We're bidding for a regional health authority's framework: vending machines that sell over-the-counter medicine around the clock in hospital foyers and railway stations, with no pharmacist there. Think 300 machines a year. It's a mid-priced product. Price counts in the tender, but so does evidence that the authority's own technicians can keep it running. They want to swap the cooling without unloading the stock, and they want a temperature record that doesn't depend on the machine's own controls.

It has to offer 120 different products, at least ten of them bottles, and hold 300 or more packs of the largest size. Boxes go up to 105 x 70 x 30 mm and the thinnest are 15 mm. Bottles are up to 50 mm across and 100 mm tall, and some are glass. Nothing weighs over 250 g. The buyer should have the pack within 30 seconds of paying, and we can't just let it drop. Payment is by card or phone, no cash, with a printed receipt, and we need a camera for age checks. Stock stays between 15 and 25 °C while the foyer is anywhere from 15 to 35 °C.

The sites give us 1,450 mm of wall, 800 mm out from the wall including any air gap, and 2,200 mm of height. Keep it under 400 kg empty, and it must roll into place on its own wheels. Power is an ordinary 230 V socket, 700 W at most. These places are empty at night, so nobody may get a hand from the collection hatch up to the stock, and the doors should stand someone pulling at them with 500 N.

## Design

**What 120 products weigh and need**

Three of the largest boxes stand one behind another in a lane. Eighteen such lanes weigh 18 x 3 x 0.25 = 13.5 kg. Twelve lanes of six bottles weigh 18 kg. I therefore design every tray for 20 kg. Seven full trays add 140 kg to a machine of about 340 kg. By the usual rule, which counts on only three of the four casters, each takes 160 kg, against a rating of 200 kg.

**Boxes slide, bottles ride**

A motor belt under every product would be the uniform answer. With its motor beside it, a belt lane needs 59 mm, so a tray holds 12 and I would need ten trays. Each takes at least 41 mm of belt, 70 mm of box and 47 mm of tray wall, which makes 1,580 mm. The chamber has 1,375 mm above the cooling bay.

So only 12 lanes get belts, on one level tray. The other 108 are plain slides, 18 at 39.5 mm on each of six trays sloped 19.7 degrees. That slope is 0.36, well above the 0.1 to 0.2 friction of a PTFE coat. A fixed lip 4 mm high holds the boxes. Under each first box a 24 V solenoid lifts an acetal ejector to 5.7 mm, which carries the box's nose over the lip. I estimate 6.5 N for the heaviest lane against the solenoid's 8 N, still to be tested. The pulse starts weak and is repeated with more current until a light curtain sees the box, so that light boxes aren't thrown.

A lane is 38 mm clear, and two 15 mm boxes would lie abreast in it. Extra divider slots narrow it to 29.75 or 21.5 mm, and two lanes of each sloped tray are set that way.

**Down by lift**

A chute to a bin is cheapest, but a box from the top tray would fall 1.4 m. I use a lift across the full width, with a bucket 150 mm wide and 110 mm deep. A box of 120 x 80 mm, 144 mm over its corners, can turn in it. A bottle still tips 122 mm off its belt, so the conveyor in the bucket runs over 20 mm of soft foam.

The lift moves about 5 kg plus 2 kg of payload, or 69 N. A worm gearmotor of 0.9 N m on pulleys of 8.6 mm pitch radius gives 105 N, and the worm holds the load without a brake. At 200 rpm and 54 mm a turn it runs at 180 mm/s. The top tray is 1,331 mm up: 7.4 s each way, 2.2 s to centre the pack and 1.5 s to close the baffle make 18.5 s.

**A plate above the hatch**

The flap is bolted until the pack waits behind it. Before it unlocks, an aluminium plate slides 184 mm forward over the lift shaft. The plate weighs about 2 kg and needs some 5 N on its HDPE guides. Its 0.8 N m motor gives 8.7 N at the 92 mm crank. The crank stops at dead centre, so pushing the plate cannot turn it back.

**Trays that want to run out**

A full sloped tray of about 28 kg pulls outward with 28 x 9.81 x 0.336 = 92 N. A latch holds it. Once unlatched, a cord reel takes 25 N and its damper of 0.4 N s/mm limits the rest to 0.17 m/s. Pushing the tray home takes about 70 N.

**Cooling in the dead space**

The hatch sits low, and the room behind it lies below the sliding plate, where a hand could reach stock. The cooling unit fills it. On the roof the same 380 mm would bring the machine to 2,370 mm.

Through 5.8 m² of wall with 50 mm of polyurethane (0.5 W/m²K), 15 K lets in 43 W. The fan adds 25 W and the condenser's insulated hood leaks about 15 W. That makes 83 W. Even if the 220 W compressor moved no more heat than the power it draws, it would have 2.6 times that. The whole unit stands on one deck 740 mm wide. With the lift raised it is unplugged and slides out between the lift rails, under the loaded trays. A 6 mm pin through each rail, under the lower wheel, holds the raised lift meanwhile, because nobody should work below it on worm and belts alone. Even if one pin carried all 69 N, it would bend at only about 25 MPa. In use both pins are parked in the rails above the lift.

**Two doors, one lock**

One door 1,300 mm wide would sweep the foyer and open the cold chamber at every change of receipt paper. I split it. A foamed main door covers the chamber, and a narrow control door carries screen, camera, scanner, card reader and printer. The control door shuts on a lip of the main door, so one handle and a three-point bar hold both. With 500 N on 100 mm of that 1.5 mm lip, at a lever of 2.85 mm, the stress is 38 MPa.

**Made at 300 a year**

Cabinet, doors, trays and lift are laser-cut and bent sheet, which needs no special dies: 2.5 to 8 mm S235 where the load enters, 1 to 1.5 mm DC01 for panels and trays, galvanised steel inside. The long bends of side panels, doors and uprights have a 3 mm radius. Lane parts repeat enough to pay for moulds, with 32,400 ejectors and 3,600 belt cassettes a year, so they get draft and cored walls. Dividers are die-cut polypropylene. Shafts, pins and rollers are turned. Foam is poured in place and bonds skin to liner.

Motors, slides, bearings, belts, supplies, screen and refrigeration parts are bought items, which suits a buyer with its own technicians.

**Power and cables**

A filtered inlet and a leakage breaker feed the compressor relay, a 24 V supply for drives and a 12 V supply for electronics. A switch at the main door cuts the 24 V. The lift's cable runs in a drag chain, each tray has a coiled cord that draws out with it, and door cables cross in slack loops beside the pivots.

**Building and servicing it**

The shell is welded and coated, the liner goes in, and the foam is poured through the back. Cooling unit, lift, trays and doors are built on benches. Cord reels, air duct and sliding plate go in first, then the cooling unit, uprights, electrical plate, lift and trays, and the doors last. Each door drops onto its bottom pin, and its top bracket is set through slots. On site the wall bracket is bolted up first. The machine is rolled under it, and four screws from above join it to the roof.

**Check against the brief**

- 120 products, ten bottles: met, with 108 box lanes and 12 bottle lanes.
- 300 of the largest packs: met, 96 full-width lanes x 3 boxes + 12 x 6 bottles = 360.
- Pack sizes: met, with lanes for boxes up to 120 x 80 x 36 mm and, for bottles, 57.5 mm between dividers and 124 mm over the belt.
- 30 seconds: 18.5 s of motion by calculation. Repeated pulses are to be tested.
- No drop: open. Packs still fall 116 to 122 mm onto foam, which the authority has yet to judge. Glass is to be tested; if it breaks, the foam must be thicker.
- 15 to 25 °C: to be tested. There is no heater, so a foyer below 15 °C is outside its range.
- Independent record: met, by a logger with its own cell.
- Card, phone, receipt, camera: met.
- Cooling swap with stock in place: to be tested. The unit clears rails and trays, but the main door's two leads cross the floor ahead of it and must be lifted out of its way.
- Size: met with the doors shut, 1,300 wide, 1,990 high and 718 deep over lock and antenna. That leaves 82 mm for air behind. The wall bracket bridges it, and stands up to 2,034 mm. Open to their stops at 110 degrees, the main door reaches about 320 mm past the machine's left side and the control door about 155 mm past its right. The site leaves only 150 mm for both, so I must ask whether the wall beyond is free. If not, shorter slots in the stay tracks have to stop the doors sooner.
- Under 400 kg: about 340 kg, to be weighed.
- Own wheels: met.
- 700 W: met in running. The compressor takes 220 W and the fans 50 W. The supplies give at most 5 A at 24 V, by the fuse, and 10 A at 12 V, which draws 300 W even at 80% efficiency: 570 W in all. The compressor's starting surge is to be tested.
- Hand to the stock: not met. A plate 720 mm wide on an 85 mm crank would leave 40 mm at each wall and 21 mm at the door. A flat hand passes 40 mm, and a child's may pass 21 mm. So the plate is 750 mm wide, and closes to 3 mm from the lift rails and 7 mm from the door, or 14 mm at its front corners. PVC fillers, glued to both walls ahead of the rails and to the left wall behind the belts, leave 7 mm beside it. Between belt and filler 25 by 34 mm stay open on the left, where the shelf sensor passes. On the right the drag chain and its cable sweep the wall, so nothing can fill it there. An opening of 25 by 85 mm remains, which a child's hand may pass, and perhaps a slim grown one. How to shut it, or where else to lead the chain, has to be worked out. The gaps left are then to be tested for a child's hand.
- 500 N on the doors: the lip holds by calculation, at 38 MPa against at least 140 for DC01. The keeper angle is loaded harder: 570 N on one keeper, 42.5 mm out, bends 100 mm of its 3 mm S235 at 161 MPa, against 235. The whole door is to be tested. At the doors' top edge the pull can tip the empty machine: 500 x 1.99 = 995 N m, against at most 340 x 9.81 x 0.3 = 1,000 N m over the front wheels. So a removable bracket of 3 mm steel ties its top to the wall. If it takes all 500 N, it bends at up to 75 MPa and, with its two anchors at the top of their slots, pulls with some 780 N at each. The wall has to be sound enough for that.
- Upkeep by the authority's technicians: not shown yet. Repair instructions have to be written and tried out with them.
- Price: not costed. That has to be done before the bid.

Some weak spots stay open. The pack lies 275 mm above the floor, 115 mm below the hatch's sill, and the screen reaches up to 1,580 mm. Both are awkward from a wheelchair. Whether that will do is for the authority to answer; if not, the hatch must sit higher and the screen lower. No box may stand taller than 80 mm in its lane, because the lift passes the stock with only 5 mm. The largest must therefore stand on a long edge.

The model that follows doesn't yet have anything that shuts the opening beside the drag chain. That holds up its release, so please don't order machines from it until it is in.

design.py (build123d, millimetres) builds the pieces and their assembly, and ends with product, the parts list, where each made piece names the folder of its shop programs. Its other words: bodies: what moves as one, the first standing still; joins: how the copies of a body hold; joints: a tree, each at 0 in the pose drawn; stops: copies that meet at the end of a range; loops: pins that close a linkage; couples: gears, screws, belts and cables; springs: their two ends; cables: drawn only; order: each copy with the way it comes from, and how far; show: about six seconds of the product at work; along: threaded on before the wire is fixed; bends: pressed aside as the other moves; carries: the load of its use; yearly: how many are made in a year; spec: the ratings, loads, sizes and flows of such a product; drives: what moves each axis; tools: tool points with their payload. Part 1 of 5:

FILE: design.py
"""24-hour medicine vending machine: 120 lanes on seven trays, a lift with a cross belt, a baffle and a locked flap.

x runs from the left side, y back from the door faces, z up from the floor. Panels of cabinet and doors
are drawn from that corner; all else has its own origin, or that of its tray, lift or mounting plate.
"""
from collections import namedtuple
from itertools import pairwise
from math import asin, atan2, cos, degrees, hypot, radians, sin, tan

from build123d import *


# ---- Cabinet
WIDTH, DEPTH, HEIGHT = 1300, 700, 1990
BASE_LOW, BASE_TOP, BASE_T = 100, 133, 2.5
FACE = 72  # the cabinet's front, behind the doors
SHELL_T, LINER_T, WRAP_T = 1, 1, 0.8
PANEL_R = 3  # inside radius of the long bends in panels, uprights and duct
RELIEF = PANEL_R + 2 * SHELL_T  # the side panels' corners are notched past both bends, and welded shut
WALL, JAMB, LAP = 50, 46, 20  # insulated wall, its front flange, spot-welded laps
STRIP_T, STRIP_W = 3, 15  # thermal break between shell and liner
CHAMBER = 800
IN_L, IN_R, MID = WALL, WALL + CHAMBER, WALL + CHAMBER / 2
IN_LOW, IN_TOP, IN_BACK = BASE_TOP + WALL, HEIGHT - WALL, DEPTH - WALL
BAY = IN_R + WALL  # the electrical bay begins here
SIDE_STRIP_L, CROSS_STRIP_L = HEIGHT - BASE_TOP - 2 * JAMB, CHAMBER + 2 * LINER_T
PILOT, CLEAR = 3.2, 4.8  # holes for 4.2 sheet-metal screws
SMALL_PILOT, SMALL_CLEAR = 2.2, 3.4  # holes for 2.9 sheet-metal screws and M3
CRANK_BORE, SHAFT_BORE = 6.02, 8.02  # reamed: slip fits of 6 and 8 h6 shafts
FLAT = 0.5  # depth of the flats under set screws
CLINCH_HOLE, STANDOFF_D = 5.4, 4.2  # holes for self-clinching M4 nuts and board posts, and for M3 standoffs
WALL_GAP, SHIM = 1.5, 20  # what spans the chamber is WALL_GAP short at each wall, and is shimmed or floats
POUR_D, POURS, POUR_VENTS = 25, [(MID, 700), (MID, 1500)], [(x, z) for x in (60, 840) for z in (175, 1940)]  # for the foam
TIE_W, TIE_YS, TIE_T, TIE_H = 150, (400, 795), 3, 45  # the bracket between roof and wall, which also sets the air gap

# ---- Casters and feet
CASTER_X, CASTER_Y, FOOT_Y = 93, 75, 170
CASTER_D, CASTER_W, CASTER_TRAIL = 75, 29, 25
CASTER_BOLTS = (62, 80)
CHANNEL_W, CHANNEL_T, PAD_T = 110, 3, 8
FOOT_LIFT = 28  # wound up for rolling; in use the feet only steady it, and the casters outside them and the wall tie keep it from tipping

# ---- Doors
GAP, SEAM = 3, 895
DOOR_LOW, DOOR_DEEP = BASE_TOP + GAP, FACE - GAP
MAIN_R, CONTROL_L = SEAM - GAP / 2, SEAM + GAP / 2
DOOR_T, DOOR_LINER_T, DOOR_LINER_R = 1.2, 0.6, 4
STUD_Y = 2 * DOOR_T  # back of the stud plates, which keep the door faces unmarked
DOOR_BACK, DOOR_LINER_TOP, LIP_Y = 62, 1965, 30
GASKET_W, GASKET_H, GASKET_OFF = 14, 12, 5
PIVOT_X, PIVOT_Y, SWING = 12, 36, 110  # concealed pivots
BRACKET_Z, BRACKET_T, BRACKET_DROP, LUG_T = 1978.5, 4, 23, 3
PIN_D, PIN_L, PIN_HEAD_D, PIN_HEAD_T, PIN_BORE = 9.9, 10, 18, 2, 10  # one axle pin for wheels and idlers
PIVOT_L, PIVOT_SEAT, PIVOT_PLAY, BUSH_D, BUSH_FLANGE_T = 7, 8, 1, 12, 1
TOP_LUG_Z = BRACKET_Z - PIN_HEAD_T - PIVOT_PLAY - BUSH_FLANGE_T
BRACKET_NOSE, BRACKET_FRONT, BRACKET_FOOT, BRACKET_SLOT = 9.5, -33, (38, 238), 8  # from the pivot
BRACE_X, BRACE_L, BRACE_TOP, BRACKET_PITCH, BRACKET_SCREW_Z = 160, 300, HEIGHT - 2 * SHELL_T, 75, 1966.5
STAY_AT, STAY_L, STAY_W, STAY_PLAY, STAY_HEAD = 120, 220, 24, 0.5, (20, 3)  # each door's stay turns STAY_AT from its pivot
SPANNER_HOLE, SPANNER_SPAN = 2.5, 14  # in the stay pins' heads
STAY_Z = BRACKET_Z - STAY_PLAY - LUG_T
STAY_SWING = SWING + degrees(asin(STAY_AT * sin(radians(SWING)) / STAY_L))
STAY_OPEN = STAY_AT * cos(radians(SWING)) + STAY_L * cos(radians(STAY_SWING - SWING))  # from the pivot to the sliding pin, door open
TRACK_ENDS = (131, 352)

# ---- Pickup port
PORT_X, PORT_Z, PORT_W, PORT_H = 457.5, 472.5, 405, 165
FLAP_GAP, FLAP_FOAM_T, FLAP_SWING, STOP_H = 2, 20, 80, 12
FLAP_BACK_T, FLAP_BUSH_D, SEAL_Y = 2, 8, 20.2
FLAP_DEEP = FLAP_FOAM_T + DOOR_T  # without its back
FLAP_W, FLAP_H = PORT_W - 2 * FLAP_GAP, PORT_H - 2 * FLAP_GAP
ROD_D, ROD_Y, ROD_Z = 5.9, 8, 72  # the rod lies ahead of the flap's centre of mass, so that weight shuts it
ROD_L, ROD_GROOVE, GROOVE_W, GROOVE_D = 416, PORT_W / 2 + DOOR_T + 0.6, 0.8, 4  # grooves to DIN 6799
TUNNEL = 96  # half the height of the port's frame
BOLT_AT, BOLT_Y, BOLT_STROKE, BOLT_HOLE = (PORT_W / 2 + 3, STUD_Y, -62), 10, 10, 10
FLAP_SENSOR, PORT_POCKET, PORT_LEAD, PORT_LEAD_D = (12, -10), ((-230, 264), 242), (245, -62), 12

# ---- Devices on the control door, as (x, z) and (width, height)
DEVICE_X = 1098
SCREEN, SCREEN_SIZE, SCREEN_R, ACTIVE = (DEVICE_X, 1342), (296, 502), 10, (268, 476)
CAMERA, CAMERA_SIZE, WINDOW_T = (DEVICE_X, 1640), (112, 26), 3
SPEAKERS = [(DEVICE_X + s * 77.5, 1765) for s in (-1, 1)]
GRILLE_RINGS, GRILLE_HOLE = ((7, 6), (14, 12), (21, 18)), 2.5
SCANNER, READER, WINDOW = (1040, 1016), (1173, 1016), (75, 51)
RECEIPT, RECEIPT_SIZE = (DEVICE_X, 898), (68, 4)
PRINTER_DROP = 30
LOCK, LOCK_SIZE, LOCK_CUP = (926, 995), (36, 96), (30, 90)
HANDLE_POP, LOCK_TURN, LOCK_CRANK_R, LOCK_CRANK_Y, LOCK_CRANK_T = 20, 90, 25, 37, 5
LOCK_START = 10  # open, the crank stops this far past top dead centre, so that the bar's weight keeps it open
LOCK_STROKE = LOCK_CRANK_R * (1 - sin(radians(LOCK_START)))
BAR_X, BAR_Y, BAR_XS, BAR_T, BAR_FLANGE, BAR_ENDS = 944, 48, (-18, 24), 3, 20, (155, 1880)
KEEPER_ZS, GUIDE_DROP, BAR_ENTRY, KEEPER_T = (260, 920, 1860), 45, 38, 3
BAR_GUIDE_ZS = [z - GUIDE_DROP for z in KEEPER_ZS]
POST_PAD, POST_PAD_T = (44, 70), 2.5
POST_D, POST_NECK, POST_GROOVE, POST_RAMP, POST_HEAD, POST_THREAD = 14, 8, 3.6, 2.5, 5, 13
LOCK_T, LOCK_DEEP, LOCK_DRAW = 2, 22, 0.5  # the clamp stands LOCK_DRAW off the lock, so that its legs bear on the door
POST_REACH = BAR_Y + BAR_T / 2 - DOOR_T - POST_PAD_T  # from a post's foot to the middle of its groove
KEEPER_Y = BAR_Y + BAR_T / 2 + POST_REACH

# ---- Trays
UPRIGHT_YS, UPRIGHT_W, UPRIGHT_T, UPRIGHT_LOW, UPRIGHT_L = (327, 607), 44, 1.5, 605, 1275
UPRIGHT_H = 23  # a drawn tray's runners pass the lift rails with 4.6, and with 3.1 in a chamber that is WALL_GAP too wide at each wall
HOLE_PITCH, TRAY_PITCH, SLOPED_TRAYS = 25, 175, 6
UPRIGHT_SPAN, TRAY_RISE = UPRIGHT_YS[1] - UPRIGHT_YS[0], 4 * HOLE_PITCH
SLOPE = degrees(atan2(TRAY_RISE, UPRIGHT_SPAN))  # 19.7 degrees
LEVEL_Z = UPRIGHT_LOW + HOLE_PITCH
SLOPED_Z = LEVEL_Z + 9 * HOLE_PITCH
SLIDE_T, SLIDE_H, SLIDE_L, TRAY_PULL = 12.7, 35, 350, 300
SLIDE_START, SLIDE_HOLE, SLIDE_Z = 20, 44, -21
LEVEL_HOLE = 73  # the level tray stands further forward: its belts, and the leaning top edges of 80 high boxes, end 251 behind the door faces
SLIDE_HOLES = ((LEVEL_HOLE, LEVEL_HOLE + UPRIGHT_SPAN), (SLIDE_HOLE, SLIDE_HOLE + hypot(UPRIGHT_SPAN, TRAY_RISE)))  # level, sloped
SLIDE_STOP, RUNNER_HOLES, LEVER_PIVOT, LEVER_LIFT, LEVER_TOP, LUG_Y = 60, (120, 300), (10, 4), 10, 70, 60
TRAY_W, TRAY_L, TRAY_T = CHAMBER - 2 * (UPRIGHT_H + SLIDE_T + WALL_GAP), 368, 1.5
TRAY_X, FLOAT_D, FLOAT_L = MID - WALL_GAP, 5, 8  # a tray is fast to its left runner, and floats 3 each way on shoulder screws in the right one
REEL_D, REEL_DROP, REEL_SCREWS, CORD_STUD_Y, CORD_Z = 50, 18, 62, 335, -3.5
TRAY_FRONT, TRAY_SIDE, TRAY_BACK, SLIT_Z = 47, 40, 70, 45
SLOPED_LANES, SLOPED_PITCH = 18, 39.5  # boxes up to 120 x 80 x 36 stand on a long edge and slide against the lip
NARROW = 11.5  # a divider this far from a lane's middle narrows it to 30, and two to 21.5, so that no two packs fit abreast
BELT_LANES, BELT_PITCH = 12, 59  # bottles stand on a belt
DIVIDER_T, DIVIDER_H, TALL_DIVIDER_H = 1.5, 70, 115
NOSE_TAB, SNAP_TABS, SNAP_TAB_W, TAB_L = (7, 15), (110, 240), 20, 7
TRAY_LIP, LIP_T, CHUTE_L, CHUTE_FALL = (-20, 4), 1, 31, 15
EJECTOR_W, EJECTOR_T, EJECTOR_TOP, EJECTOR_LOW, EJECTOR_STROKE, EJECTOR_Y, EJECTOR_SEAT = 16, 8, -0.3, -13.3, 6, 13.5, 5
EJECTOR_CROWN = 3.5
SOLENOID, SOLENOID_TOP, SOLENOID_NECK, PLUNGER_D, BANK_T, BANK_FLANGE = (26, 24, 30), -15, 12, 9, 1, 19
BANK_BACK = TRAY_T + SOLENOID[1] + BANK_T
TRAY_BOARD, TRAY_BOARD_Y, TRAY_BOARD_Z, BOARD_T = (710, 32), 70, -10, 1.6
BOARD_POSTS = (-320, -240, -120, 0, 120, 240, 320)
BOARD_SLOT = (5.4, 4)  # the middle post locates the board, and the others stand in slots
LANE_SOCKET_PITCH, LANE_SOCKET_Y, BUS_SOCKET = 40, 10, (280, -8)  # on the tray board
RISER_Y, RISER_W, RISER_H, RISER_ZS, SOCKET = 540, 44, 18, (665, 1760), (9, 20)
COIL_AT, COIL_R, COIL_TURNS, COIL_PITCH = (320, 92), 15, 19, 5.3  # a tray's coiled cord: 100 long, 400 drawn out
DUCT_XS, DUCT_DEEP, DUCT_TOP, DUCT_T = (110, 790), 22, 1920, 0.8

# ---- Belt lane
IDLER_Y, LANE_CENTRES, AXLE_Z = 16, 330, 22
WHEEL_R, WHEEL_HALF, WHEEL_TEETH, WHEEL_RIM, WEB_HALF = 17, 20.5, 11, 2.4, 1
LANE_BELT_W, LANE_BELT_T, HUB_HALF = 40, 2, 10
CASSETTE_HALF, CASSETTE_T, CASSETTE_H, CASSETTE_FEET, FOOT_W, FOOT_L = 23.5, 2, 38.8, (25, 245), 12, 6
CASSETTE_ENDS = (-10, LANE_CENTRES + 12)
TRUNNION, TRUNNION_END = 8, CASSETTE_HALF + 1.5  # the idler's gate is on a trunnion's end, outside the wall
CAN_D, CAN_Y, PEG_Y, D_SHAFT, D_FLAT = 24, -34, -53, 6, 2.5
PEG_WELL, PEG_SLIT, PEG_BARB_W = 9, 2, 3
LEAD_HOLE, LEAD_HOLE_D, DRAFT = (CASSETTE_HALF + 4.5, 272), 6, 1

# ---- Lift
LIFT_Z, LIFT_STROKE = 275, 1380  # top of the cross belt at the port, where the flap swings over the bucket
STOP_DROPS = (60, 124)  # the cross belt stops this far under the level and the sloped trays: the bucket's rim is then under belts and chutes
RAIL_Y, RAIL_W, RAIL_H, RAIL_T, RAIL_ZS = 117, 34, 22, 2, (188, 1935)
RAIL_BACK, RAIL_SCREW_X = RAIL_Y + RAIL_W / 2, 12.5
BEAM_H, HEAD_Z, IDLER_Z, PILLOW_H, PILLOW_X, PILLOW_BOLTS = 70, 1898, 236, 15, 350, 42
SHAFT_Y, SHAFT_D, SHAFT_FROM, SHAFT_L = RAIL_BACK + RAIL_T + PILLOW_H, 8, 41, 347
SHAFT_FLATS = ((0, 12), (SHAFT_L - 20, SHAFT_L))
COUPLER_D, COUPLER_L, COUPLER_FROM, COUPLER_SCREWS = 18, 30, 25, (8, 22)
PULLEY_D, PULLEY_TEETH, LIFT_BELT_W, LIFT_BELT_T = 16, 18, 6, 1.2
LIFT_LEAD = 3 * PULLEY_TEETH  # HTD 3M
BELT_X = CHAMBER / 2 - RAIL_H + PIN_L / 2
GEARBOX_HALF, LIFT_MOTOR_HOLES = 15, [(y, z) for y in (-5.5, 34.5) for z in (-14, 14)]
WHEEL_PLAY = 0.8
WHEEL_W, TREAD_D, WHEEL_FLANGE_D, WHEEL_FLANGE_T = PIN_L - 0.4, RAIL_W - 2 * RAIL_T - WHEEL_PLAY, 38, 1.5
IDLER_FLANGE_D, IDLER_FLANGE_T = 22, 1.5
CARRIAGE_X, CARRIAGE_T, WHEEL_ZS = CHAMBER / 2 - RAIL_H - 2.5, 2, (-5, 125)
CARRIAGE_NOTCH = ((130, 167), -22)  # passes over the bottom idler's screw
CLAMP_Y, CLAMP_Z, CLAMP_SCREW_X, CLAMP_BOLTS = SHAFT_Y + PULLEY_D / 2 + LIFT_BELT_T, 120, BELT_X + 8.5, 24
CHEEK_YS, CHEEK_T, CHEEK_LOW, CHEEK_TOP = (78, 228), 2, -64, 110  # the bucket's inner faces: the largest box, 144 over its corners, turns freely between them
FLARE, FLARE_Z = 16, 86  # the rear cheek's rim leans back to 246, which leaves 5 to chutes and stock
ROLLER_X, ROLLER_D, CROSS_BELT_T, JOURNAL_D, BEARING_D, BEARING_SEAT = 350, 25, 1, 6, 13, 12.99
ROLLER_Z = -CROSS_BELT_T - ROLLER_D / 2
ROLLER_L, ROLLER_HUB = CHEEK_YS[1] - CHEEK_YS[0] - 4, (8, 0.6)
DRIVE_ENDS, TAIL_ENDS = (0, (5.5, 19.5)), (CHEEK_T, (5.5, 5.5))  # lengths of a roller's collars, and of its front and rear journal
CROWN, CROWN_L = 0.4, 25  # the rollers' ends taper, which keeps the belt in the middle
TAKE_UP, TAKE_UP_SCREWS, TAKE_UP_W, BEARING_FLANGE_D = (-3, 12), (38, 64), 24, 15  # the tail roller slides 3 out and 12 in
BED_END, BED_T, BED_H = ROLLER_X - ROLLER_D / 2 - 2.5, 1, 18
BED_XS = (TAKE_UP[1] - BED_END, BED_END)
CUSHION_T, CUSHION_NOTCH, SLIP_T = 20, (12, 7), 0.25  # a bottle of 0.3 kg that tips off its lane sinks about 10 into the cushion, and stops with 30 g
CUSHION_Z = -CROSS_BELT_T - 0.2 - SLIP_T - CUSHION_T
CROSS_MOTOR, CROSS_MOTOR_BOLTS, CROSS_SPIGOT, SMALL_PULLEY_D = (306, -46.5), 26, 16, 12.2
BUFFER_D, BUFFER_H = 20, 16
LIFT_PIN_D, LIFT_PIN_X, LIFT_PIN_PARKED = 6, 15.5, 1848  # beside the pins' holes the wheels keep 3 of the rail to run on
LIFT_PIN_Z = LIFT_Z + LIFT_STROKE + WHEEL_ZS[0] - TREAD_D / 2 - LIFT_PIN_D / 2 - 2  # under the raised lift's lower wheels
REED_AT, LOOP_AT, BARREL_HOLE = (185, 35), (205, -45), 8.2
CURTAIN_AT, CURTAIN_L, CURTAIN_SCREWS = (sum(CHEEK_YS) / 2, 14), 136, (-62, 62)
CHAIN_Y, CHAIN_R, CHAIN_H, CHAIN_OFF, CHAIN_SCREWS = 174, 38, 10, (CHAMBER / 2 - CARRIAGE_X) / 2, (21, 34)
CHAIN_ZS = (-32, 1060)  # the drag chain's ends, on the lift and on the wall
PACK, PACK_X = (65, 105, 24), 220  # a medicine box on its way to the port

# ---- Baffle
SHELF_Z, SHELF_YS, SHELF_T = 565, (257, 626), 1.5
BAFFLE_W, BAFFLE_YS, BAFFLE_T, BAFFLE_RISE, BAFFLE_RIM = 750, (253, 583), 3, 18, 18  # passes the lift rails with 3
FILLER_T, FILLER_ZS, FILLER_YS = 18, (560, 610), ((74, 99), (194, 251))  # on the walls, ahead of the rails and behind the belts
GUIDE_L, GUIDE_Y = 330, 426
GUIDE_FOOT, GUIDE_SCREW_OFF = 17, 11  # the screws' points stand beside the cooling unit's way out
GUIDE_SECTION = [(-8, 0), (GUIDE_FOOT, 0), (GUIDE_FOOT, 3), (5, 3), (5, 26), (-8, 26), (-8, 21.8), (0.6, 21.8), (0.6, BAFFLE_RISE),
                 (-8, BAFFLE_RISE), (-8, 14), (0.6, 14), (0.6, 3), (-8, 3)]
CRANK_AT, CRANK_R, CRANK_BAR, CRANK_TAIL, CRANK_MOTOR_BOLTS = (525, 477), 92, (20, 10), 12, 31
CRANK_MAGNET_R, END_SWITCH_OFF = 72, 26  # at each dead centre a magnet on the crank's flank faces an end switch

# ---- Cooling
DECK_T, DECK_XS, DECK_BACK = 1.5, (80, 820), 646  # the unit slides out between the lift rails
DECK_Z = IN_LOW + DECK_T
HOOD_XS, HOOD_FRONT, HOOD_T, HOOD_NOTCH = (81, 479), 263, 25, ((230, 284), (0, 90))
HOOD = (HOOD_XS[1] - HOOD_XS[0], DECK_BACK - HOOD_FRONT, SHELF_Z - SHELF_T - DECK_Z - 3)
CASING_T, CASING_SKIRT, CASING_FOOT, CASING_FOOT_YS, CASING_STUD_OFF = 0.8, 340, (32, 60), (320, 600), 20
HATCH, HATCH_Z, HATCH_T, HATCH_LEDGE, HATCH_SEAL = (340, 280), 170, 20, 12, 3
AIR_XS, AIR_D, AIR_Y, AIR_Z = (215, 350), 125, 348, 340
CONDENSER_AT, CONDENSER, FILTER = (280, 437), (300, 44, 250), (310, 6, 248)
COMPRESSOR_AT, COMPRESSOR_FEET = (220, 578), (190, 70)
DRAIN_AT, DRAIN, DRAIN_T, DRAIN_DRAFT = (395, 554), (110, 176, 45), 1.6, 5  # 0.7 litre
DRAIN_Z = DECK_Z + 0.1  # on a film of adhesive
LEVEL_AT, LEVEL_H = (428, 590), 40
BULKHEAD_Y, EVAPORATOR_AT, EVAPORATOR = 380, (675, 430), (240, 70, 220)
PIPE_SLOT_AT, PIPE_SLOT, UNIT_SOCKET = (520, 270), (90, 16), (285, 330)
FAN_D, FAN_T, FAN_BOLTS = 172, 51, 162
LOUVRE, COVER, COVER_LOUVRES, LOUVRE_PITCH, VENT = (80, 12, 5), (740, 392), (7, 10), (100, 26), (310, 170)
COVER_Z = 385
SLEEVE_T, PASSAGE_D, PASSAGE_L, PASSAGES = 2, 40, WALL + 2, [(RISER_Y, 760), (222, 1150), (330, 500)]

# ---- Electrical plate, as (along y, along z) from its middle
PLATE, PLATE_H, PLATE_T, PLATE_AT = (400, 800), 15, 1.5, (450, 1300)
CONTROLLER, CONTROLLER_AT, CONTROLLER_HOLES = (150, 110), (-60, 40), (140, 100)
COMPUTER_AT, COMPUTER_W, ROUTER_AT, DIN_V, DIN_L = (-70, 270), 200, (125, 270), -250, 350
BREAKER_U, TERMINALS_U, MOTOR_SUPPLY_U, LOGIC_SUPPLY_U, RELAY_US, FUSES_U = 130, 88, 25, -38, (-80, -105), -140  # along the rail
CONTROLLER_SOCKETS = {"24 V": (-50, -46), "12 V": (-28, -46), "relay": (-8, -46), "bolt": (10, -46), "baffle": (30, -46), "baffle ends": (50, -46),
                      "lift": (-50, 46), "carriage": (-22, 46), "home": (2, 46), "probe": (20, 46), "computer": (46, 46), "trays": (58, 0), "level": (58, -28)}
GUARD, INLET_AT, INLET = (370, 190, 135), (1100, 260), (48, 28)
ANTENNA_AT = (1200, 1920)

# ======================================================================== features
LEFT, RIGHT, FRONT, BACK, DOWN, UP = (-1, 0, 0), (1, 0, 0), (0, -1, 0), (0, 1, 0), (0, 0, -1), (0, 0, 1)
SIDES = {"left": (0, -1), "right": (0, 1), "front": (1, -1), "back": (1, 1), "bottom": (2, -1), "top": (2, 1)}
BOTH, CUT = (-1, 1), Mode.SUBTRACT
Flange = namedtuple("Flange", "high span lip", defaults=(None, 0))


def at(point, way):
    """A place whose z points along way."""
    return Plane(point, z_dir=way).location


def facing(y):
    """A sketch plane at depth y, in x and z."""
    return Plane.XZ.offset(-y)


def about(middle, size):
    return middle - size / 2, middle + size / 2


def row(count, pitch):
    return [(k - (count - 1) / 2) * pitch for k in range(count)]


def corners(a, b):
    return [(s * a / 2, t * b / 2) for s in BOTH for t in BOTH]


def block(x, y, z, mode=Mode.ADD):
    """A pad or pocket; each size is (from, to), or a width about the origin."""
    spans = [sorted(v) if isinstance(v, tuple) else about(0, v) for v in (x, y, z)]
    with Locations(tuple(a for a, _ in spans)):
        Box(*(b - a for a, b in spans), align=Align.MIN, mode=mode)


def boss(d, start, way, length, mode=Mode.ADD):
    with Locations(at(start, way)):
        Cylinder(d / 2, length, align=(Align.CENTER, Align.CENTER, Align.MIN), mode=mode)


def holes(d, points, way, reach=6):
    """Holes through the walls that lie within reach of the points."""
    with Locations(*(at(p, way) for p in points)):
        Cylinder(d / 2, 2 * reach, mode=CUT)


def outline(plane, points):
    with BuildSketch(plane) as sketch:
        Polygon(*points, align=None)
    return sketch.sketch


def turned(points):
    """Revolves (radius, z) points about z."""
    revolve(outline(Plane.XZ, points), Axis.Z)


def bent(plane, points, t, r=None):
    """Section of a sheet that lies to the left of the points; the inside radius is r, or one thickness."""
    near, r = [Vector(p) for p in points], r or t
    ways = [(b - a).normalized() for a, b in pairwise(near)]
    left = [Vector(-w.Y, w.X) for w in ways]
    far = [p + (m + n) * t / (1 + m.dot(n)) for p, m, n in zip(near, left[:1] + left, left + left[-1:])]
    with BuildSketch(plane) as sketch:
        Polygon(*near, *far[::-1], align=None)
        for k, (a, b) in enumerate(pairwise(ways), 1):
            inner, outer = (far[k], near[k]) if a.cross(b).Z > 0 else (near[k], far[k])
            fillet(sketch.vertices().sort_by_distance(inner)[0], r)
            fillet(sketch.vertices().sort_by_distance(outer)[0], r + t)
    return sketch.sketch


def flange(start, end, out, up, t, high, lip=0, r=None):
    """An edge flange on the outside corner line start-end. A negative height bends it the other way; lip turns its end outward."""
    out, up, along = Vector(out), Vector(up), Vector(end) - Vector(start)
    if high < 0:
        start, up, high = Vector(start) + up * t, -up, t - high
    points = [(-2 * t - (r or t), 0), (0, 0), *([(0, high - t), (lip, high - t)] if lip else [(0, high)])]
    extrude(bent(Plane(start, x_dir=out, z_dir=out.cross(up)), points, t, r), along.length, dir=along.normalized())


def pan(side, t, x, y, z, shut=(), r=None, **flanges):
    """A sheet that forms the named side of a box, with flanges on the sides named; sizes are outside.
    The flanges listed in shut run on to close the corners."""
    unit = lambda k, sign: tuple(sign * (i == k) for i in range(3))
    (normal, sign), setback = SIDES[side], (r or t) + t
    box = [list(v) if isinstance(v, tuple) else [v, v] if k == normal else list(about(0, v)) for k, v in enumerate((x, y, z))]
    face, flat = box[normal][0], [span[:] for span in box]
    flat[normal] = [face, face - sign * t]
    for k, way in map(SIDES.get, flanges):
        flat[k][way > 0] -= way * setback
    block(*map(tuple, flat))
    for name, size in flanges.items():
        size = size if isinstance(size, Flange) else Flange(size)
        k, way = SIDES[name]
        edge, along = box[k][way > 0], 3 - k - normal
        ends = [tuple({normal: face, k: edge, along: v}[i] for i in range(3)) for v in size.span or flat[along]]
        flange(*ends, unit(k, way), unit(normal, -sign), t, size.high, size.lip, r)
        if name in shut:
            wing = {normal: (face - sign * (setback + t / 2), face - sign * size.high), k: (edge, edge - way * t), along: tuple(box[along])}
            block(*(wing[i] for i in range(3)))


def band(plane, a, b, d, t):
    """Section of a belt round two wheels of diameter d; teeth and links are left off."""
    middle = (Vector(a) + Vector(b)) / 2
    with BuildSketch(plane) as sketch:
        SlotCenterPoint(middle, b, d + 2 * t)
        SlotCenterPoint(middle, b, d, mode=CUT)
    return sketch.sketch


def air_slots(middles):
    """Sketches finger-proof slots over air sleeves, 70 cm2 to each."""
    for v in row(9, 12):
        with Locations(*((x, y + v) for x, y in middles)):
            SlotOverall(round(2 * (58 ** 2 - v ** 2) ** 0.5), 8)


def louvre_wedge(base):
    """The room under one louvre's hood, standing on z = base and open toward -y."""
    long, wide, high = LOUVRE
    with BuildPart() as wedge:
        extrude(outline(Plane.YZ, [(-wide / 2, base), (wide / 2, base), (-wide / 2, base + high)]), long / 2, both=True)
        ends = [(-long / 2, base), (long / 2, base), (long / 2 - high, base + high), (high - long / 2, base + high)]
        extrude(outline(Plane.XZ, ends), wide, both=True, mode=Mode.INTERSECT)
    return wedge.part


# ======================================================================== frames and fastener patterns
def on_door(xz, y=0):
    return Pos(xz[0], y, xz[1])


def spot(frame, *point):
    """A point of a frame, in the frame above it."""
    return tuple((frame * Pos(*point)).position)


CASTERS = [Pos(x, y, 0) * Rot(0, 0, turn) for x in (CASTER_X, WIDTH - CASTER_X) for y, turn in ((CASTER_Y, 0), (DEPTH - CASTER_Y, 180))]
FEET = [spot(c, 0, FOOT_Y - CASTER_Y, 0)[:2] for c in CASTERS]
PIVOT_XS = (PIVOT_X, WIDTH - PIVOT_X)
PORT = Pos(PORT_X, 0, PORT_Z)
LIFT = Pos(MID, 0, LIFT_Z)
CUSHION = LIFT * Pos(0, sum(CHEEK_YS) / 2, CUSHION_Z)
HEAD = Pos(MID, SHAFT_Y, HEAD_Z)
PANEL = Plane((BAY + PLATE_H, *PLATE_AT), x_dir=BACK, z_dir=RIGHT).location
TRAY_ZS = [LEVEL_Z] + [SLOPED_Z + k * TRAY_PITCH for k in range(SLOPED_TRAYS)]
TRAYS = [Pos(TRAY_X, UPRIGHT_YS[0], z) * Rot(SLOPE * (k > 0), 0, 0) * Pos(0, -SLIDE_HOLES[k > 0][0], -SLIDE_Z) for k, z in enumerate(TRAY_ZS)]
SLIDES = [Pos(x - TRAY_X, 0, SLIDE_Z) * Rot(0, turn, 0) for x, turn in ((IN_L + UPRIGHT_H, 0), (IN_R - UPRIGHT_H, 180))]
REELS = [Pos(TRAY_X, IN_BACK, spot(tray, 0, TRAY_L, CORD_Z)[2] - REEL_DROP) * Rot(90, 0, 0) for tray in TRAYS[1:]]
CORD_STUDS = [tray * Pos(0, CORD_STUD_Y, 0) * Rot(0, 180, 0) for tray in TRAYS[1:]]
CORDS = [(spot(reel, 0, REEL_DROP, DUCT_DEEP - 1.7), spot(stud, 0, 16.05, 2)) for reel, stud in zip(REELS, CORD_STUDS)]
UNDER_TRAY = Pos(0, TRAY_BOARD_Y, TRAY_BOARD_Z) * Rot(180, 0, 0)
SLOPED_XS, BELT_XS = row(SLOPED_LANES, SLOPED_PITCH), row(BELT_LANES, BELT_PITCH)
LANE_SOCKET_XS = row(SLOPED_LANES, LANE_SOCKET_PITCH)
SLOPED_WALLS, BELT_WALLS = row(SLOPED_LANES + 1, SLOPED_PITCH), row(BELT_LANES + 1, BELT_PITCH)
NARROW_WALLS = [x + s * NARROW for x in SLOPED_XS for s in BOTH]
DIVIDER_XS = SLOPED_WALLS + NARROW_WALLS[:3]  # each tray's first two lanes are set for thin packs
EJECTORS = [tray * Pos(x, EJECTOR_Y, 0) for tray in TRAYS[1:] for x in SLOPED_XS]
LANES = [TRAYS[0] * Pos(x, IDLER_Y, 0) for x in BELT_XS]
LANE_DRIVES = [lane * Pos(0, LANE_CENTRES, AXLE_Z) for lane in LANES]
SOCKETS = [(IN_R - SOCKET[0], RISER_Y - RISER_W / 2, z + (-20 if k else 70)) for k, z in enumerate(TRAY_ZS)]
LIFT_STOPS = [0] + [z - STOP_DROPS[k > 0] - LIFT_Z for k, z in enumerate(TRAY_ZS)]  # the port, then each tray
UPRIGHTS = [Pos(x, y, UPRIGHT_LOW) * Rot(0, 0, turn) for x, turn in ((IN_L, 0), (IN_R, 180)) for y in UPRIGHT_YS]
RAILS = [Pos(IN_L, RAIL_Y, 0), Pos(IN_R, RAIL_Y, 0) * Rot(0, 0, 180)]
GUIDES = [Pos(MID + s * BAFFLE_W / 2, GUIDE_Y, SHELF_Z) * Rot(0, 0, 180 * (s < 0)) for s in BOTH]
CRANK = Pos(*CRANK_AT, SHELF_Z + 5)
FANS = [at((CONDENSER_AT[0], CONDENSER_AT[1] + CONDENSER[1] / 2, DECK_Z + CONDENSER[2] / 2), BACK),
        at((EVAPORATOR_AT[0], BULKHEAD_Y + DECK_T, EVAPORATOR_AT[1]), BACK)]
COVER_PLACE = Pos(MID, SHELF_YS[0], COVER_Z) * Rot(90, 0, 0)
HATCH_PLACE = Pos(sum(HOOD_XS) / 2, SHELF_YS[0], DECK_Z + HATCH_Z)
FILTER_PLACE = Pos(CONDENSER_AT[0], CONDENSER_AT[1] - CONDENSER[1] / 2, DECK_Z + FILTER[2] / 2)
DRIER = Pos(CONDENSER_AT[0] + 130, CONDENSER_AT[1] + CONDENSER[1] / 2, DECK_Z + 200)
UNIT_CONNECTOR = Plane((IN_R, *UNIT_SOCKET), x_dir=UP, z_dir=LEFT).location
ANTENNA = at((ANTENNA_AT[0], DEPTH - SHELL_T, ANTENNA_AT[1]), BACK)
VENT_PLACE = Pos(sum(AIR_XS) / 2, DEPTH - SHELL_T, AIR_Z) * Rot(0, 0, 180) * Rot(90, 0, 0)
LOCK_CRANK = on_door(LOCK, LOCK_CRANK_Y + LOCK_CRANK_T) * Rot(90, 0, 0) * Rot(0, 0, LOCK_START)
PIVOTS = [at((x, PIVOT_Y, z), way) for x in PIVOT_XS for z, way in ((BASE_TOP, UP), (BRACKET_Z, DOWN))]
BRACES = [Pos(x, FACE + SHELL_T, BRACE_TOP) for x in (BRACE_X, WIDTH - BRACE_X)]
STAYS = [Pos(x, PIVOT_Y, STAY_Z) * Rot(0, 0, turn) * Pos(STAY_AT, 0, 0) for x, turn in zip(PIVOT_XS, (0, 180))]
STAY_PINS = [stay * Pos(*p) for stay in STAYS for p in ((0, 0, BRACKET_Z - STAY_Z), (STAY_L, 0, 0))]
WHEELS = list(zip(about(RAIL_Y, WHEEL_PLAY)[::-1], WHEEL_ZS))  # the load hangs ahead of the belts: the lower wheel bears on the rail's rear flange, the upper on the front one
AXLES = [LIFT * at((s * CARRIAGE_X, *p), (s, 0, 0)) for s in BOTH for p in WHEELS]  # z leaves the plate
IDLER_AXLES = [at((MID + s * (CHAMBER / 2 - RAIL_H), SHAFT_Y, IDLER_Z), (s, 0, 0)) for s in BOTH]
HALVES = [HEAD * Plane((0, 0, 0), x_dir=BACK, z_dir=(s, 0, 0)).location for s in BOTH]  # z runs out along each lift shaft
SMALL_PULLEYS = [LIFT * Plane((x, CHEEK_YS[1] + 18, z), x_dir=DOWN, z_dir=FRONT).location for x, z in ((ROLLER_X, ROLLER_Z), CROSS_MOTOR)]
TAKE_UPS = [LIFT * Plane((-ROLLER_X, y + s * CHEEK_T, ROLLER_Z), x_dir=RIGHT, z_dir=(0, s, 0)).location for y, s in zip(CHEEK_YS, BOTH)]
ROLLER_BEARINGS = [place for tail, y, s in zip(TAKE_UPS, CHEEK_YS, BOTH) for place in (tail, LIFT * at((ROLLER_X, y, ROLLER_Z), (0, s, 0)))]
CHAIN_ENDS = [LIFT * Plane((CARRIAGE_X, CHAIN_Y, CHAIN_ZS[0]), x_dir=UP, z_dir=RIGHT).location,
              Plane((IN_R, CHAIN_Y + 2 * CHAIN_R, CHAIN_ZS[1]), x_dir=UP, z_dir=LEFT).location]
CURTAINS = [LIFT * Plane((s * (CARRIAGE_X - CARRIAGE_T), *CURTAIN_AT), x_dir=BACK, z_dir=(-s, 0, 0)).location for s in BOTH]
SWITCHES = [Plane((IN_R, 88, z), x_dir=UP, z_dir=LEFT).location for z in (LIFT_Z + LIFT_STROKE + 45, 1830)]  # lift home, main door
END_SWITCHES = [Pos(CRANK_AT[0] + END_SWITCH_OFF, y, SHELF_Z) for y in about(CRANK_AT[1], 2 * CRANK_MAGNET_R)]

UPRIGHT_SCREWS = [(UPRIGHT_T, (-1) ** k * (UPRIGHT_W / 2 + 10), 40 + k * 398) for k in range(4)]
RAIL_SCREWS = [(WALL_GAP + RAIL_T, 0, z) for z in (650, 1050, 1450)]
BUFFERS = [(WALL_GAP + RAIL_T, 0, LIFT_Z + z + s * (TREAD_D + BUFFER_D + 2) / 2) for s, z in zip(BOTH, (WHEEL_ZS[0], WHEEL_ZS[1] + LIFT_STROKE))]
SET_SCREWS = [*((COUPLER_FROM + z, FLAT) for z in COUPLER_SCREWS), (PILLOW_X - 10, 0), (BELT_X - 7.5, FLAT)]  # along a lift shaft, with the flat under each
BEAM_SCREW_ZS, TENSION_SCREW_ZS = about(HEAD_Z, 44), (200, 218)
DUCT_SCREWS = [(x, IN_BACK - DUCT_T, z) for x in (DUCT_XS[0] - 10, DUCT_XS[1] + 10) for z in (620, 1240, 1860)]
RISER_SCREWS = [(IN_R - 1, RISER_Y - RISER_W / 2 - 9, z) for z in (745, 1270, 1745)]
SHELF_SCREWS = [[(x, y, SHELF_Z + 25) for y in (345, 505)] for x in about(MID, CHAMBER - 2 * (WALL_GAP + SHELF_T))]
SHIMS = [Pos(x, y, z) for screws in (SHELF_SCREWS[0], [spot(RAILS[0], *p) for p in RAIL_SCREWS + BUFFERS]) for x in about(MID, CHAMBER - WALL_GAP) for _, y, z in screws]
GUIDE_SCREWS = [(GUIDE_SCREW_OFF, y, 3) for y in about(0, 270)]
DECK_SCREWS = [(x, y, DECK_Z) for x, y in ((520, 275), (790, 275))]
COMPRESSOR_STUDS = [(COMPRESSOR_AT[0] + x, COMPRESSOR_AT[1] + y) for x, y in corners(*COMPRESSOR_FEET)]
HOOD_STUDS = [(x, HOOD_FRONT + 100) for x in about(sum(HOOD_XS) / 2, HOOD[0] - HOOD_T)]
CASING_STUDS = [(HOOD_XS[1] + CASING_STUD_OFF, y) for y in CASING_FOOT_YS]
FILTER_MAGNETS = [(x, 0, 0) for x in about(0, CONDENSER[0] - 2)]
SOCKET_SCREWS = [(20, v, 3) for v in about(0, 44)]
COIL_STUDS = [(x, CONDENSER_AT[1]) for x in about(CONDENSER_AT[0], CONDENSER[0] + 26)]
BULKHEAD_STUDS = [(x, BULKHEAD_Y + 18) for x in (570, 790)]
COVER_SCREWS, VENT_SCREWS = corners(640, COVER[1] - 14), corners(286, 146)
TIE_SCREWS = [(WIDTH / 2 + u, TIE_YS[0] + 60 + v, HEIGHT - SHELL_T + TIE_T) for u, v in corners(100, 80)]
SOLENOID_SCREWS = [(x, 0, SOLENOID_TOP - SOLENOID[2] / 2) for x in row(3, 280)]
BED_SCREWS = [(x, -14) for x in about(0, 500)]
TAIL_SCREWS = [(u - ROLLER_X, ROLLER_Z) for u in TAKE_UP_SCREWS]
CARRIAGE_SCREWS = [(s * (CARRIAGE_X - inset), z) for s in BOTH for inset, z in ((15, -39), (15, -54), (11.5, 65))]
BRACKET_SCREWS = [(x, 0, BRACKET_SCREW_Z - BRACE_TOP) for x in row(3, BRACKET_PITCH)]
PORT_STUDS = [(x, DOOR_T, z) for x, z in corners(320, 2 * TUNNEL + 26)]
BOLT_STUDS = [(BOLT_AT[0] + 27, DOOR_T, z) for z in about(BOLT_AT[2], 44)]
PORT_COVER_SCREWS = [(sum(PORT_POCKET[0]) / 2 + x, DOOR_BACK + WRAP_T, z) for x, z in corners(400, PORT_POCKET[1] + LAP)]
SCREEN_EARS, CAMERA_EARS, SPEAKER_EARS, WINDOW_EARS = corners(220, 532), [(-70, 0), (70, 0)], [(-34, 0), (34, 0)], [(-50, 0), (50, 0)]
SHELF_EARS = [(x, -PRINTER_DROP - 32) for x in about(0, 70)]
DEVICE_STUDS = [(x + u, DOOR_T, z + v) for (x, z), ears in (
    (SCREEN, SCREEN_EARS), (CAMERA, CAMERA_EARS), *((s, SPEAKER_EARS) for s in SPEAKERS),
    (SCANNER, WINDOW_EARS), (READER, WINDOW_EARS), (RECEIPT, SHELF_EARS)) for u, v in ears]
EAR_T = 1.5
PRINTER_SCREWS = [(0, y, -PRINTER_DROP) for y in (35, 95)]
LOCK_SCREWS = [(0, LOCK_DEEP, z) for z in about(0, 60)]
PLATE_SCREWS = [(u, v, PLATE_T - PLATE_H) for u, v in corners(340, PLATE[1] + 22)]
STANDOFFS = [(CONTROLLER_AT[0] + u, CONTROLLER_AT[1] + v) for u, v in corners(*CONTROLLER_HOLES)]
UNIT_SCREWS = [*((COMPUTER_AT[0], v, EAR_T) for v in about(COMPUTER_AT[1], 136)), *((ROUTER_AT[0], v, EAR_T) for v in about(ROUTER_AT[1], 106)),
               *((u, DIN_V, 1) for u in about(0, 320))]
GUARD_SCREWS = [(0, v, 1) for v in about(DIN_V, GUARD[1] + 20)]
# Earth studs: control door, base (one for the supply's earth alone, one for the bonds), main door, cooling deck
EARTH_STUDS = [at((1255, DOOR_T, 700), BACK), *(Pos(x, 200, BASE_TOP - BASE_T) for x in (1080, 1120)), PORT * at((240, DOOR_T, 30), BACK), Pos(600, 275, IN_LOW)]
EARTH_SEATS = [e * Pos(0, 0, t) for e, t in zip(EARTH_STUDS, (DOOR_T, BASE_T, BASE_T, DOOR_T, DECK_T))]


# ======================================================================== cabinet
def make_base_pan():
    with BuildPart() as part:
        high = BASE_TOP - BASE_LOW
        pan("top", BASE_T, (0, WIDTH), (0, DEPTH), BASE_TOP, ("front", "back"), left=high, right=high, front=high, back=high)
        holes(PIVOT_SEAT, [(x, PIVOT_Y, BASE_TOP) for x in PIVOT_XS], UP)
        holes(14, [(*p, BASE_TOP) for p in FEET], UP)
        holes(4, [e.position for e in EARTH_STUDS[1:3]], UP)
        with BuildSketch(Plane.XY.offset(BASE_TOP)):  # condenser air comes in from below
            air_slots([(x, AIR_Y) for x in AIR_XS])
        extrude(amount=-BASE_T, mode=CUT)
    return part.part


def make_caster_channel():
    with BuildPart() as part:
        high = BASE_TOP - BASE_T - BASE_LOW
        pan("bottom", CHANNEL_T, CHANNEL_W, (6, DEPTH - 6), 0, left=high, right=high)
        holes(9, [(u, y + v, 0) for y in (CASTER_Y, DEPTH - CASTER_Y) for u, v in corners(*CASTER_BOLTS)], UP)
        holes(13, [(0, y, 0) for y in (FOOT_Y, DEPTH - FOOT_Y)], UP)
    return part.part


def make_caster_pad():  # tapped M8 for the caster and M12 for the foot
    with BuildPart() as part:
        with BuildSketch():
            with Locations((0, 30)):
                RectangleRounded(86, 170, 4)
        extrude(amount=PAD_T)
        holes(8, [(u, v, 0) for u, v in corners(*CASTER_BOLTS)], UP, PAD_T)
        holes(12, [(0, FOOT_Y - CASTER_Y, 0)], UP, PAD_T)
    return part.part


def make_side_panel():
    with BuildPart() as part:
        high = HEIGHT - BASE_TOP
        lap, span = Flange(LAP, (FACE + RELIEF, DEPTH - RELIEF)), about(0, high - 2 * RELIEF)
        pan("left", SHELL_T, 0, (FACE, DEPTH), high, ("front", "back"), PANEL_R, front=Flange(JAMB, span), back=Flange(25, span), top=lap, bottom=lap)
        with BuildSketch(Plane.YZ):
            with Locations(*((y, z) for y in (FACE, DEPTH) for z in about(0, high))):
                Rectangle(2 * RELIEF, 2 * RELIEF)
        extrude(amount=SHELL_T, mode=CUT)
    return part.part


def make_roof():
    with BuildPart() as part:
        pan("top", SHELL_T, (RELIEF, WIDTH - RELIEF), (FACE, DEPTH), HEIGHT - SHELL_T,
            front=Flange(JAMB - SHELL_T, (JAMB + 0.3, WIDTH - JAMB - 0.3)), back=Flange(25, (25.3, WIDTH - 25.3)))
        holes(8, [spot(b, *p) for b in BRACES for p in BRACKET_SCREWS], BACK)
        holes(PILOT, TIE_SCREWS, UP)
    return part.part


def make_wall_tie():  # keeps the machine from tipping; its upright slots take two 8 mm wall anchors and set its height
    with BuildPart() as part:
        low = HEIGHT - SHELL_T
        pan("bottom", TIE_T, about(WIDTH / 2, TIE_W), TIE_YS, low, back=TIE_H)
        holes(CLEAR, TIE_SCREWS, UP)
        with BuildSketch(facing(TIE_YS[1])):
            with Locations(*((x, low + 25) for x in about(WIDTH / 2, 100))):
                SlotCenterToCenter(12, 9, rotation=90)
        extrude(amount=TIE_T, mode=CUT)
    return part.part


def make_back_panel():
    with BuildPart() as part:
        y = DEPTH - SHELL_T
        pan("back", SHELL_T, (RELIEF, WIDTH - RELIEF), y, (BASE_TOP, HEIGHT - 4), bottom=Flange(LAP, (26, BAY - 4)))
        holes(AIR_D - 5, [(x, y, AIR_Z) for x in AIR_XS], BACK)
        holes(PILOT, [spot(VENT_PLACE, *p, 0) for p in VENT_SCREWS], BACK)
        for d, places in ((POUR_D, POURS), (2, POUR_VENTS), (12.5, [ANTENNA_AT])):
            holes(d, [(x, y, z) for x, z in places], BACK)
        with BuildSketch(facing(y)):
            with Locations(INLET_AT):
                Rectangle(INLET[0] + 0.3, INLET[1] + 0.3)
            with Locations((DEVICE_X, 450), (DEVICE_X, 1820)):  # the electrical bay breathes here
                with GridLocations(14, 70, 16, 2):
                    SlotOverall(55, 5, rotation=90)
        extrude(amount=SHELL_T, mode=CUT)
    return part.part


def make_partition():
    with BuildPart() as part:
        pan("right", SHELL_T, BAY, (FACE, DEPTH - 2 * SHELL_T), (BASE_TOP, HEIGHT - 2 * SHELL_T), r=PANEL_R,
            front=Flange(JAMB, (BASE_TOP + JAMB + 0.3, HEIGHT - JAMB - 0.3)), back=-LAP, top=-LAP, bottom=-LAP)
        holes(PASSAGE_D + 0.4, [(BAY, *p) for p in PASSAGES], RIGHT)
        holes(PILOT, [spot(PANEL, *p) for p in PLATE_SCREWS], RIGHT)
    return part.part


def make_sill():
    with BuildPart() as part:
        pan("front", SHELL_T, (JAMB + 0.3, BAY - 2), FACE, (BASE_TOP, BASE_TOP + JAMB), bottom=LAP)
    return part.part


def make_keeper_angle():
    with BuildPart() as part:
        pan("front", KEEPER_T, (BAY, BAR_X + 18), KEEPER_Y, (KEEPER_ZS[0] - 50, KEEPER_ZS[-1] + 50), left=32)
        with BuildSketch(facing(KEEPER_Y)):  # the keepers are set to the hung door
            with Locations(*((BAR_X, z) for z in KEEPER_ZS)):
                SlotCenterToCenter(3, 6.6)
        extrude(amount=-KEEPER_T, mode=CUT)
    return part.part


def make_roof_brace():  # behind the roof's front flange, tapped M6 for the pivot bracket
    with BuildPart() as part:
        pan("front", BRACKET_T, BRACE_L, 0, (-34, 0), top=30)
        holes(6, BRACKET_SCREWS, BACK)
    return part.part


def make_left_pivot_bracket():
    """A gooseneck round which the door's edge swings; it carries the top pivot and the stay.
    Its slots set it to the hung door, which covers their screws when it is shut."""
    with BuildPart() as part:
        lean, back, (near, far) = radians(SWING + 3 - 90), FACE - PIVOT_Y, BRACKET_FOOT
        edge = lambda x: (x, BRACKET_NOSE / cos(lean) - x * tan(lean))
        with BuildSketch() as plan:
            Polygon((-BRACKET_NOSE, -9), (16, BRACKET_FRONT), (STAY_AT + 15, BRACKET_FRONT), (far, 15), (far, back - 2 * BRACKET_T),
                    (near, back - 2 * BRACKET_T), edge(near), edge(-BRACKET_NOSE), align=None)
            fillet(plan.vertices().filter_by(lambda v: v.Y < 0), 3)
            fillet(plan.vertices().sort_by_distance(edge(-BRACKET_NOSE))[0], BRACKET_NOSE)
        extrude(amount=BRACKET_T)
        flange((near, back, BRACKET_T), (far, back, BRACKET_T), BACK, DOWN, BRACKET_T, BRACKET_DROP)
        holes(PIVOT_SEAT, [(0, 0, 0)], UP)
        holes(6, [(STAY_AT, 0, 0)], UP)
        with BuildSketch(facing(back)):
            with Locations(*((BRACE_X - PIVOT_X + x, BRACKET_SCREW_Z - BRACKET_Z - 5) for x, _, _ in BRACKET_SCREWS)):
                SlotCenterToCenter(11, BRACKET_SLOT, rotation=90)
        extrude(amount=BRACKET_T, mode=CUT)
    return part.part


def mirrored(shape):
    with BuildPart() as part:
        mirror(shape, Plane.YZ)
    return part.part


def make_right_pivot_bracket():
    return mirrored(make_left_pivot_bracket())

def make_liner_wrap():  # floor, back and ceiling of the chamber
    with BuildPart() as part:
        deep = IN_BACK + WRAP_T - FACE
        pan("back", WRAP_T, about(MID, CROSS_STRIP_L), IN_BACK + WRAP_T, (IN_LOW - WRAP_T, IN_TOP + WRAP_T), top=deep, bottom=deep)
        holes(AIR_D + 0.6, [(x, IN_BACK, AIR_Z) for x in AIR_XS], BACK)
        holes(AIR_D + 0.6, [(x, AIR_Y, IN_LOW) for x in AIR_XS], UP)
        holes(PILOT, DUCT_SCREWS + [spot(r, u, 0, 0) for r in REELS for u in about(0, REEL_SCREWS)], BACK)
        holes(PILOT, DECK_SCREWS, UP)
    return part.part


def liner_side(k):
    with BuildPart() as part:
        pan(("left", "right")[k], LINER_T, (IN_L - LINER_T, IN_R + LINER_T)[k], (FACE, IN_BACK), (IN_LOW, IN_TOP), r=PANEL_R, top=15, bottom=15, back=15)
        holes(PILOT, [spot(u, *p) for u in UPRIGHTS[2 * k:2 * k + 2] for p in UPRIGHT_SCREWS], RIGHT)
        holes(PILOT, [spot(RAILS[k], *p) for p in RAIL_SCREWS + BUFFERS] + SHELF_SCREWS[k], RIGHT)
        if k:
            holes(PILOT, RISER_SCREWS + [spot(s, 20, 0, 0) for s in SWITCHES] + [spot(UNIT_CONNECTOR, *p) for p in SOCKET_SCREWS], RIGHT)
            holes(SMALL_PILOT, [spot(CHAIN_ENDS[1], u, 0, 0) for u in CHAIN_SCREWS], RIGHT)
            holes(PASSAGE_D + 0.4, [(IN_R, *p) for p in PASSAGES], RIGHT)
    return part.part


def make_left_liner():
    return liner_side(0)


def make_right_liner():
    return liner_side(1)


def edge_strip(length):
    with BuildPart() as part:
        Box(STRIP_T, STRIP_W, length)
    return part.part


def make_side_strip():
    return edge_strip(SIDE_STRIP_L)


def make_cross_strip():
    return edge_strip(CROSS_STRIP_L)


def make_cabinet_foam():  # polyurethane, foamed between shell and liner in a jig; it flows round laps and screws
    with BuildPart() as part:
        block((SHELL_T, BAY - SHELL_T), (FACE + SHELL_T, DEPTH - 2 * SHELL_T), (BASE_TOP, HEIGHT - 2 * SHELL_T))
        jamb = part.edges().filter_by(Axis.Z).group_by(Axis.Y)[0].sort_by(Axis.X)[-1]
        fillet([*part.edges().group_by(Axis.X)[0], jamb], PANEL_R + SHELL_T)
        block(about(MID, CROSS_STRIP_L), (FACE, IN_BACK + WRAP_T), (IN_LOW - WRAP_T, IN_TOP + WRAP_T), CUT)
        block((JAMB, BAY - JAMB), (FACE, FACE + STRIP_W), (BASE_TOP + JAMB, HEIGHT - JAMB), CUT)
        holes(AIR_D, [(x, IN_BACK, AIR_Z) for x in AIR_XS], BACK, WALL)
        holes(AIR_D, [(x, AIR_Y, BASE_TOP) for x in AIR_XS], UP, WALL)
        holes(16, [(*p, BASE_TOP) for p in FEET[:2]], UP, 38)
        holes(PASSAGE_D, [(BAY, *p) for p in PASSAGES], RIGHT, WALL)
    return part.part


def sleeve(d, length):
    with BuildPart() as part:
        with BuildSketch():
            Circle(d / 2)
            Circle(d / 2 - SLEEVE_T, mode=CUT)
        extrude(amount=length)
    return part.part


def make_air_sleeve():
    return sleeve(AIR_D, WALL)


def make_cable_sleeve():
    return sleeve(PASSAGE_D, PASSAGE_L)


def make_upright():
    with BuildPart() as part:
        foot = Flange(UPRIGHT_H, lip=17)
        pan("right", UPRIGHT_T, UPRIGHT_H, UPRIGHT_W, (0, UPRIGHT_L), r=PANEL_R, front=foot, back=foot)
        with BuildSketch(Plane.YZ.offset(UPRIGHT_H)):
            with Locations((0, UPRIGHT_L / 2)):
                with GridLocations(1, HOLE_PITCH, 1, UPRIGHT_L // HOLE_PITCH - 1):
                    Circle(PILOT / 2)
                with GridLocations(1, HOLE_PITCH, 1, UPRIGHT_L // HOLE_PITCH - 2):
                    Rectangle(4, 10)
        extrude(amount=-UPRIGHT_T, mode=CUT)
        holes(CLEAR, UPRIGHT_SCREWS, RIGHT)
    return part.part


def make_rear_duct():  # cold air rises behind it and leaves above each tray
    with BuildPart() as part:
        foot = Flange(DUCT_DEEP, lip=LAP)
        pan("front", DUCT_T, DUCT_XS, IN_BACK - DUCT_DEEP, (SHELF_Z + 1, DUCT_TOP), r=PANEL_R, left=foot, right=foot)
        with BuildSketch(facing(IN_BACK - DUCT_DEEP)):
            with Locations(*((MID, spot(tray, 0, TRAY_L, 50)[2]) for tray in TRAYS)):
                with GridLocations(100, 1, 6, 1):
                    SlotOverall(70, 10)
        extrude(amount=-DUCT_T, mode=CUT)
        holes(CLEAR, DUCT_SCREWS, BACK)
        holes(14, [spot(r, 0, REEL_DROP, DUCT_DEEP) for r in REELS], BACK)
    return part.part


def make_harness_riser():
    with BuildPart() as part:
        pan("left", 1, IN_R - RISER_H, about(RISER_Y, RISER_W), RISER_ZS, front=Flange(RISER_H, lip=17), back=RISER_H)
        with BuildSketch(facing(RISER_Y - RISER_W / 2)):
            with Locations(*((x, z) for x, _, z in SOCKETS)):
                Rectangle(SOCKET[0] + 0.2, SOCKET[1] + 0.2)
        extrude(amount=-1, mode=CUT)
        holes(CLEAR, RISER_SCREWS, RIGHT)
    return part.part


def make_louvred_cover():
    hood, room = louvre_wedge(SHELL_T), louvre_wedge(0)
    with BuildPart() as louvre:
        block(*LOUVRE[:2], (0, SHELL_T))
        add(hood)
        add(room, mode=CUT)
    with BuildPart() as part:
        with BuildSketch():
            Rectangle(*COVER)
            with GridLocations(*LOUVRE_PITCH, *COVER_LOUVRES):
                Rectangle(*LOUVRE[:2], mode=CUT)
            with Locations(*COVER_SCREWS):
                Circle(CLEAR / 2, mode=CUT)
        extrude(amount=SHELL_T)
        with GridLocations(*LOUVRE_PITCH, *COVER_LOUVRES):
            add(louvre.part)
    return part.part


def make_vent_grille():
    with BuildPart() as part:
        with BuildSketch():
            RectangleRounded(*VENT, 5)
        extrude(amount=SHELL_T)
        with BuildSketch():
            air_slots([(x - sum(AIR_XS) / 2, 0) for x in AIR_XS])
        extrude(amount=SHELL_T, mode=CUT)
        holes(CLEAR, [(*p, 0) for p in VENT_SCREWS], UP)
    return part.part


# ======================================================================== cooling bay and baffle
def make_cooling_deck():
    with BuildPart() as part:
        pan("bottom", DECK_T, DECK_XS, (SHELF_YS[0], DECK_BACK), IN_LOW, front=25)
        holes(AIR_D - 4, [(x, AIR_Y, IN_LOW) for x in AIR_XS], UP)
        holes(5, [(*p, IN_LOW) for p in COMPRESSOR_STUDS + COIL_STUDS + BULKHEAD_STUDS + CASING_STUDS + HOOD_STUDS], UP)
        holes(CLEAR, DECK_SCREWS, UP)
        holes(4, [EARTH_STUDS[4].position], UP)
        holes(CLINCH_HOLE, [spot(COVER_PLACE, u, v, 0) for u, v in COVER_SCREWS if v < 0], BACK)
    return part.part


def hatch_block(y, more=0, mode=Mode.ADD):
    block(HATCH[0] + 2 * more, y, HATCH[1] + 2 * more, mode)


def make_hood():
    """Keeps the condenser's warm air out of the chamber; its rib makes all of it pass the coil.
    The filter comes out through its window. Two studs locate it, and its casing holds it down."""
    with BuildPart() as part:
        wide, deep, high = HOOD
        block((0, wide), (0, deep), (0, high))
        fillet(part.edges().filter_by(Axis.Y).group_by(Axis.Z)[-1], 3)
        block((HOOD_T, wide - HOOD_T), (HOOD_T, deep), (0, high - HOOD_T), CUT)
        block((0, wide), about(CONDENSER_AT[1] - HOOD_FRONT, HOOD_T), (CONDENSER[2], high))
        block((wide - HOOD_T, wide), *HOOD_NOTCH, CUT)  # pipes and leads
        with Locations((wide / 2, SHELF_YS[0] - HOOD_FRONT, HATCH_Z)):
            hatch_block((0, HATCH_T + HATCH_SEAL), 2, CUT)
            hatch_block((0, 2 * HOOD_T), -HATCH_LEDGE, CUT)
        holes(5.5, [(x - HOOD_XS[0], y - HOOD_FRONT, 0) for x, y in HOOD_STUDS], UP, 25)
    return part.part
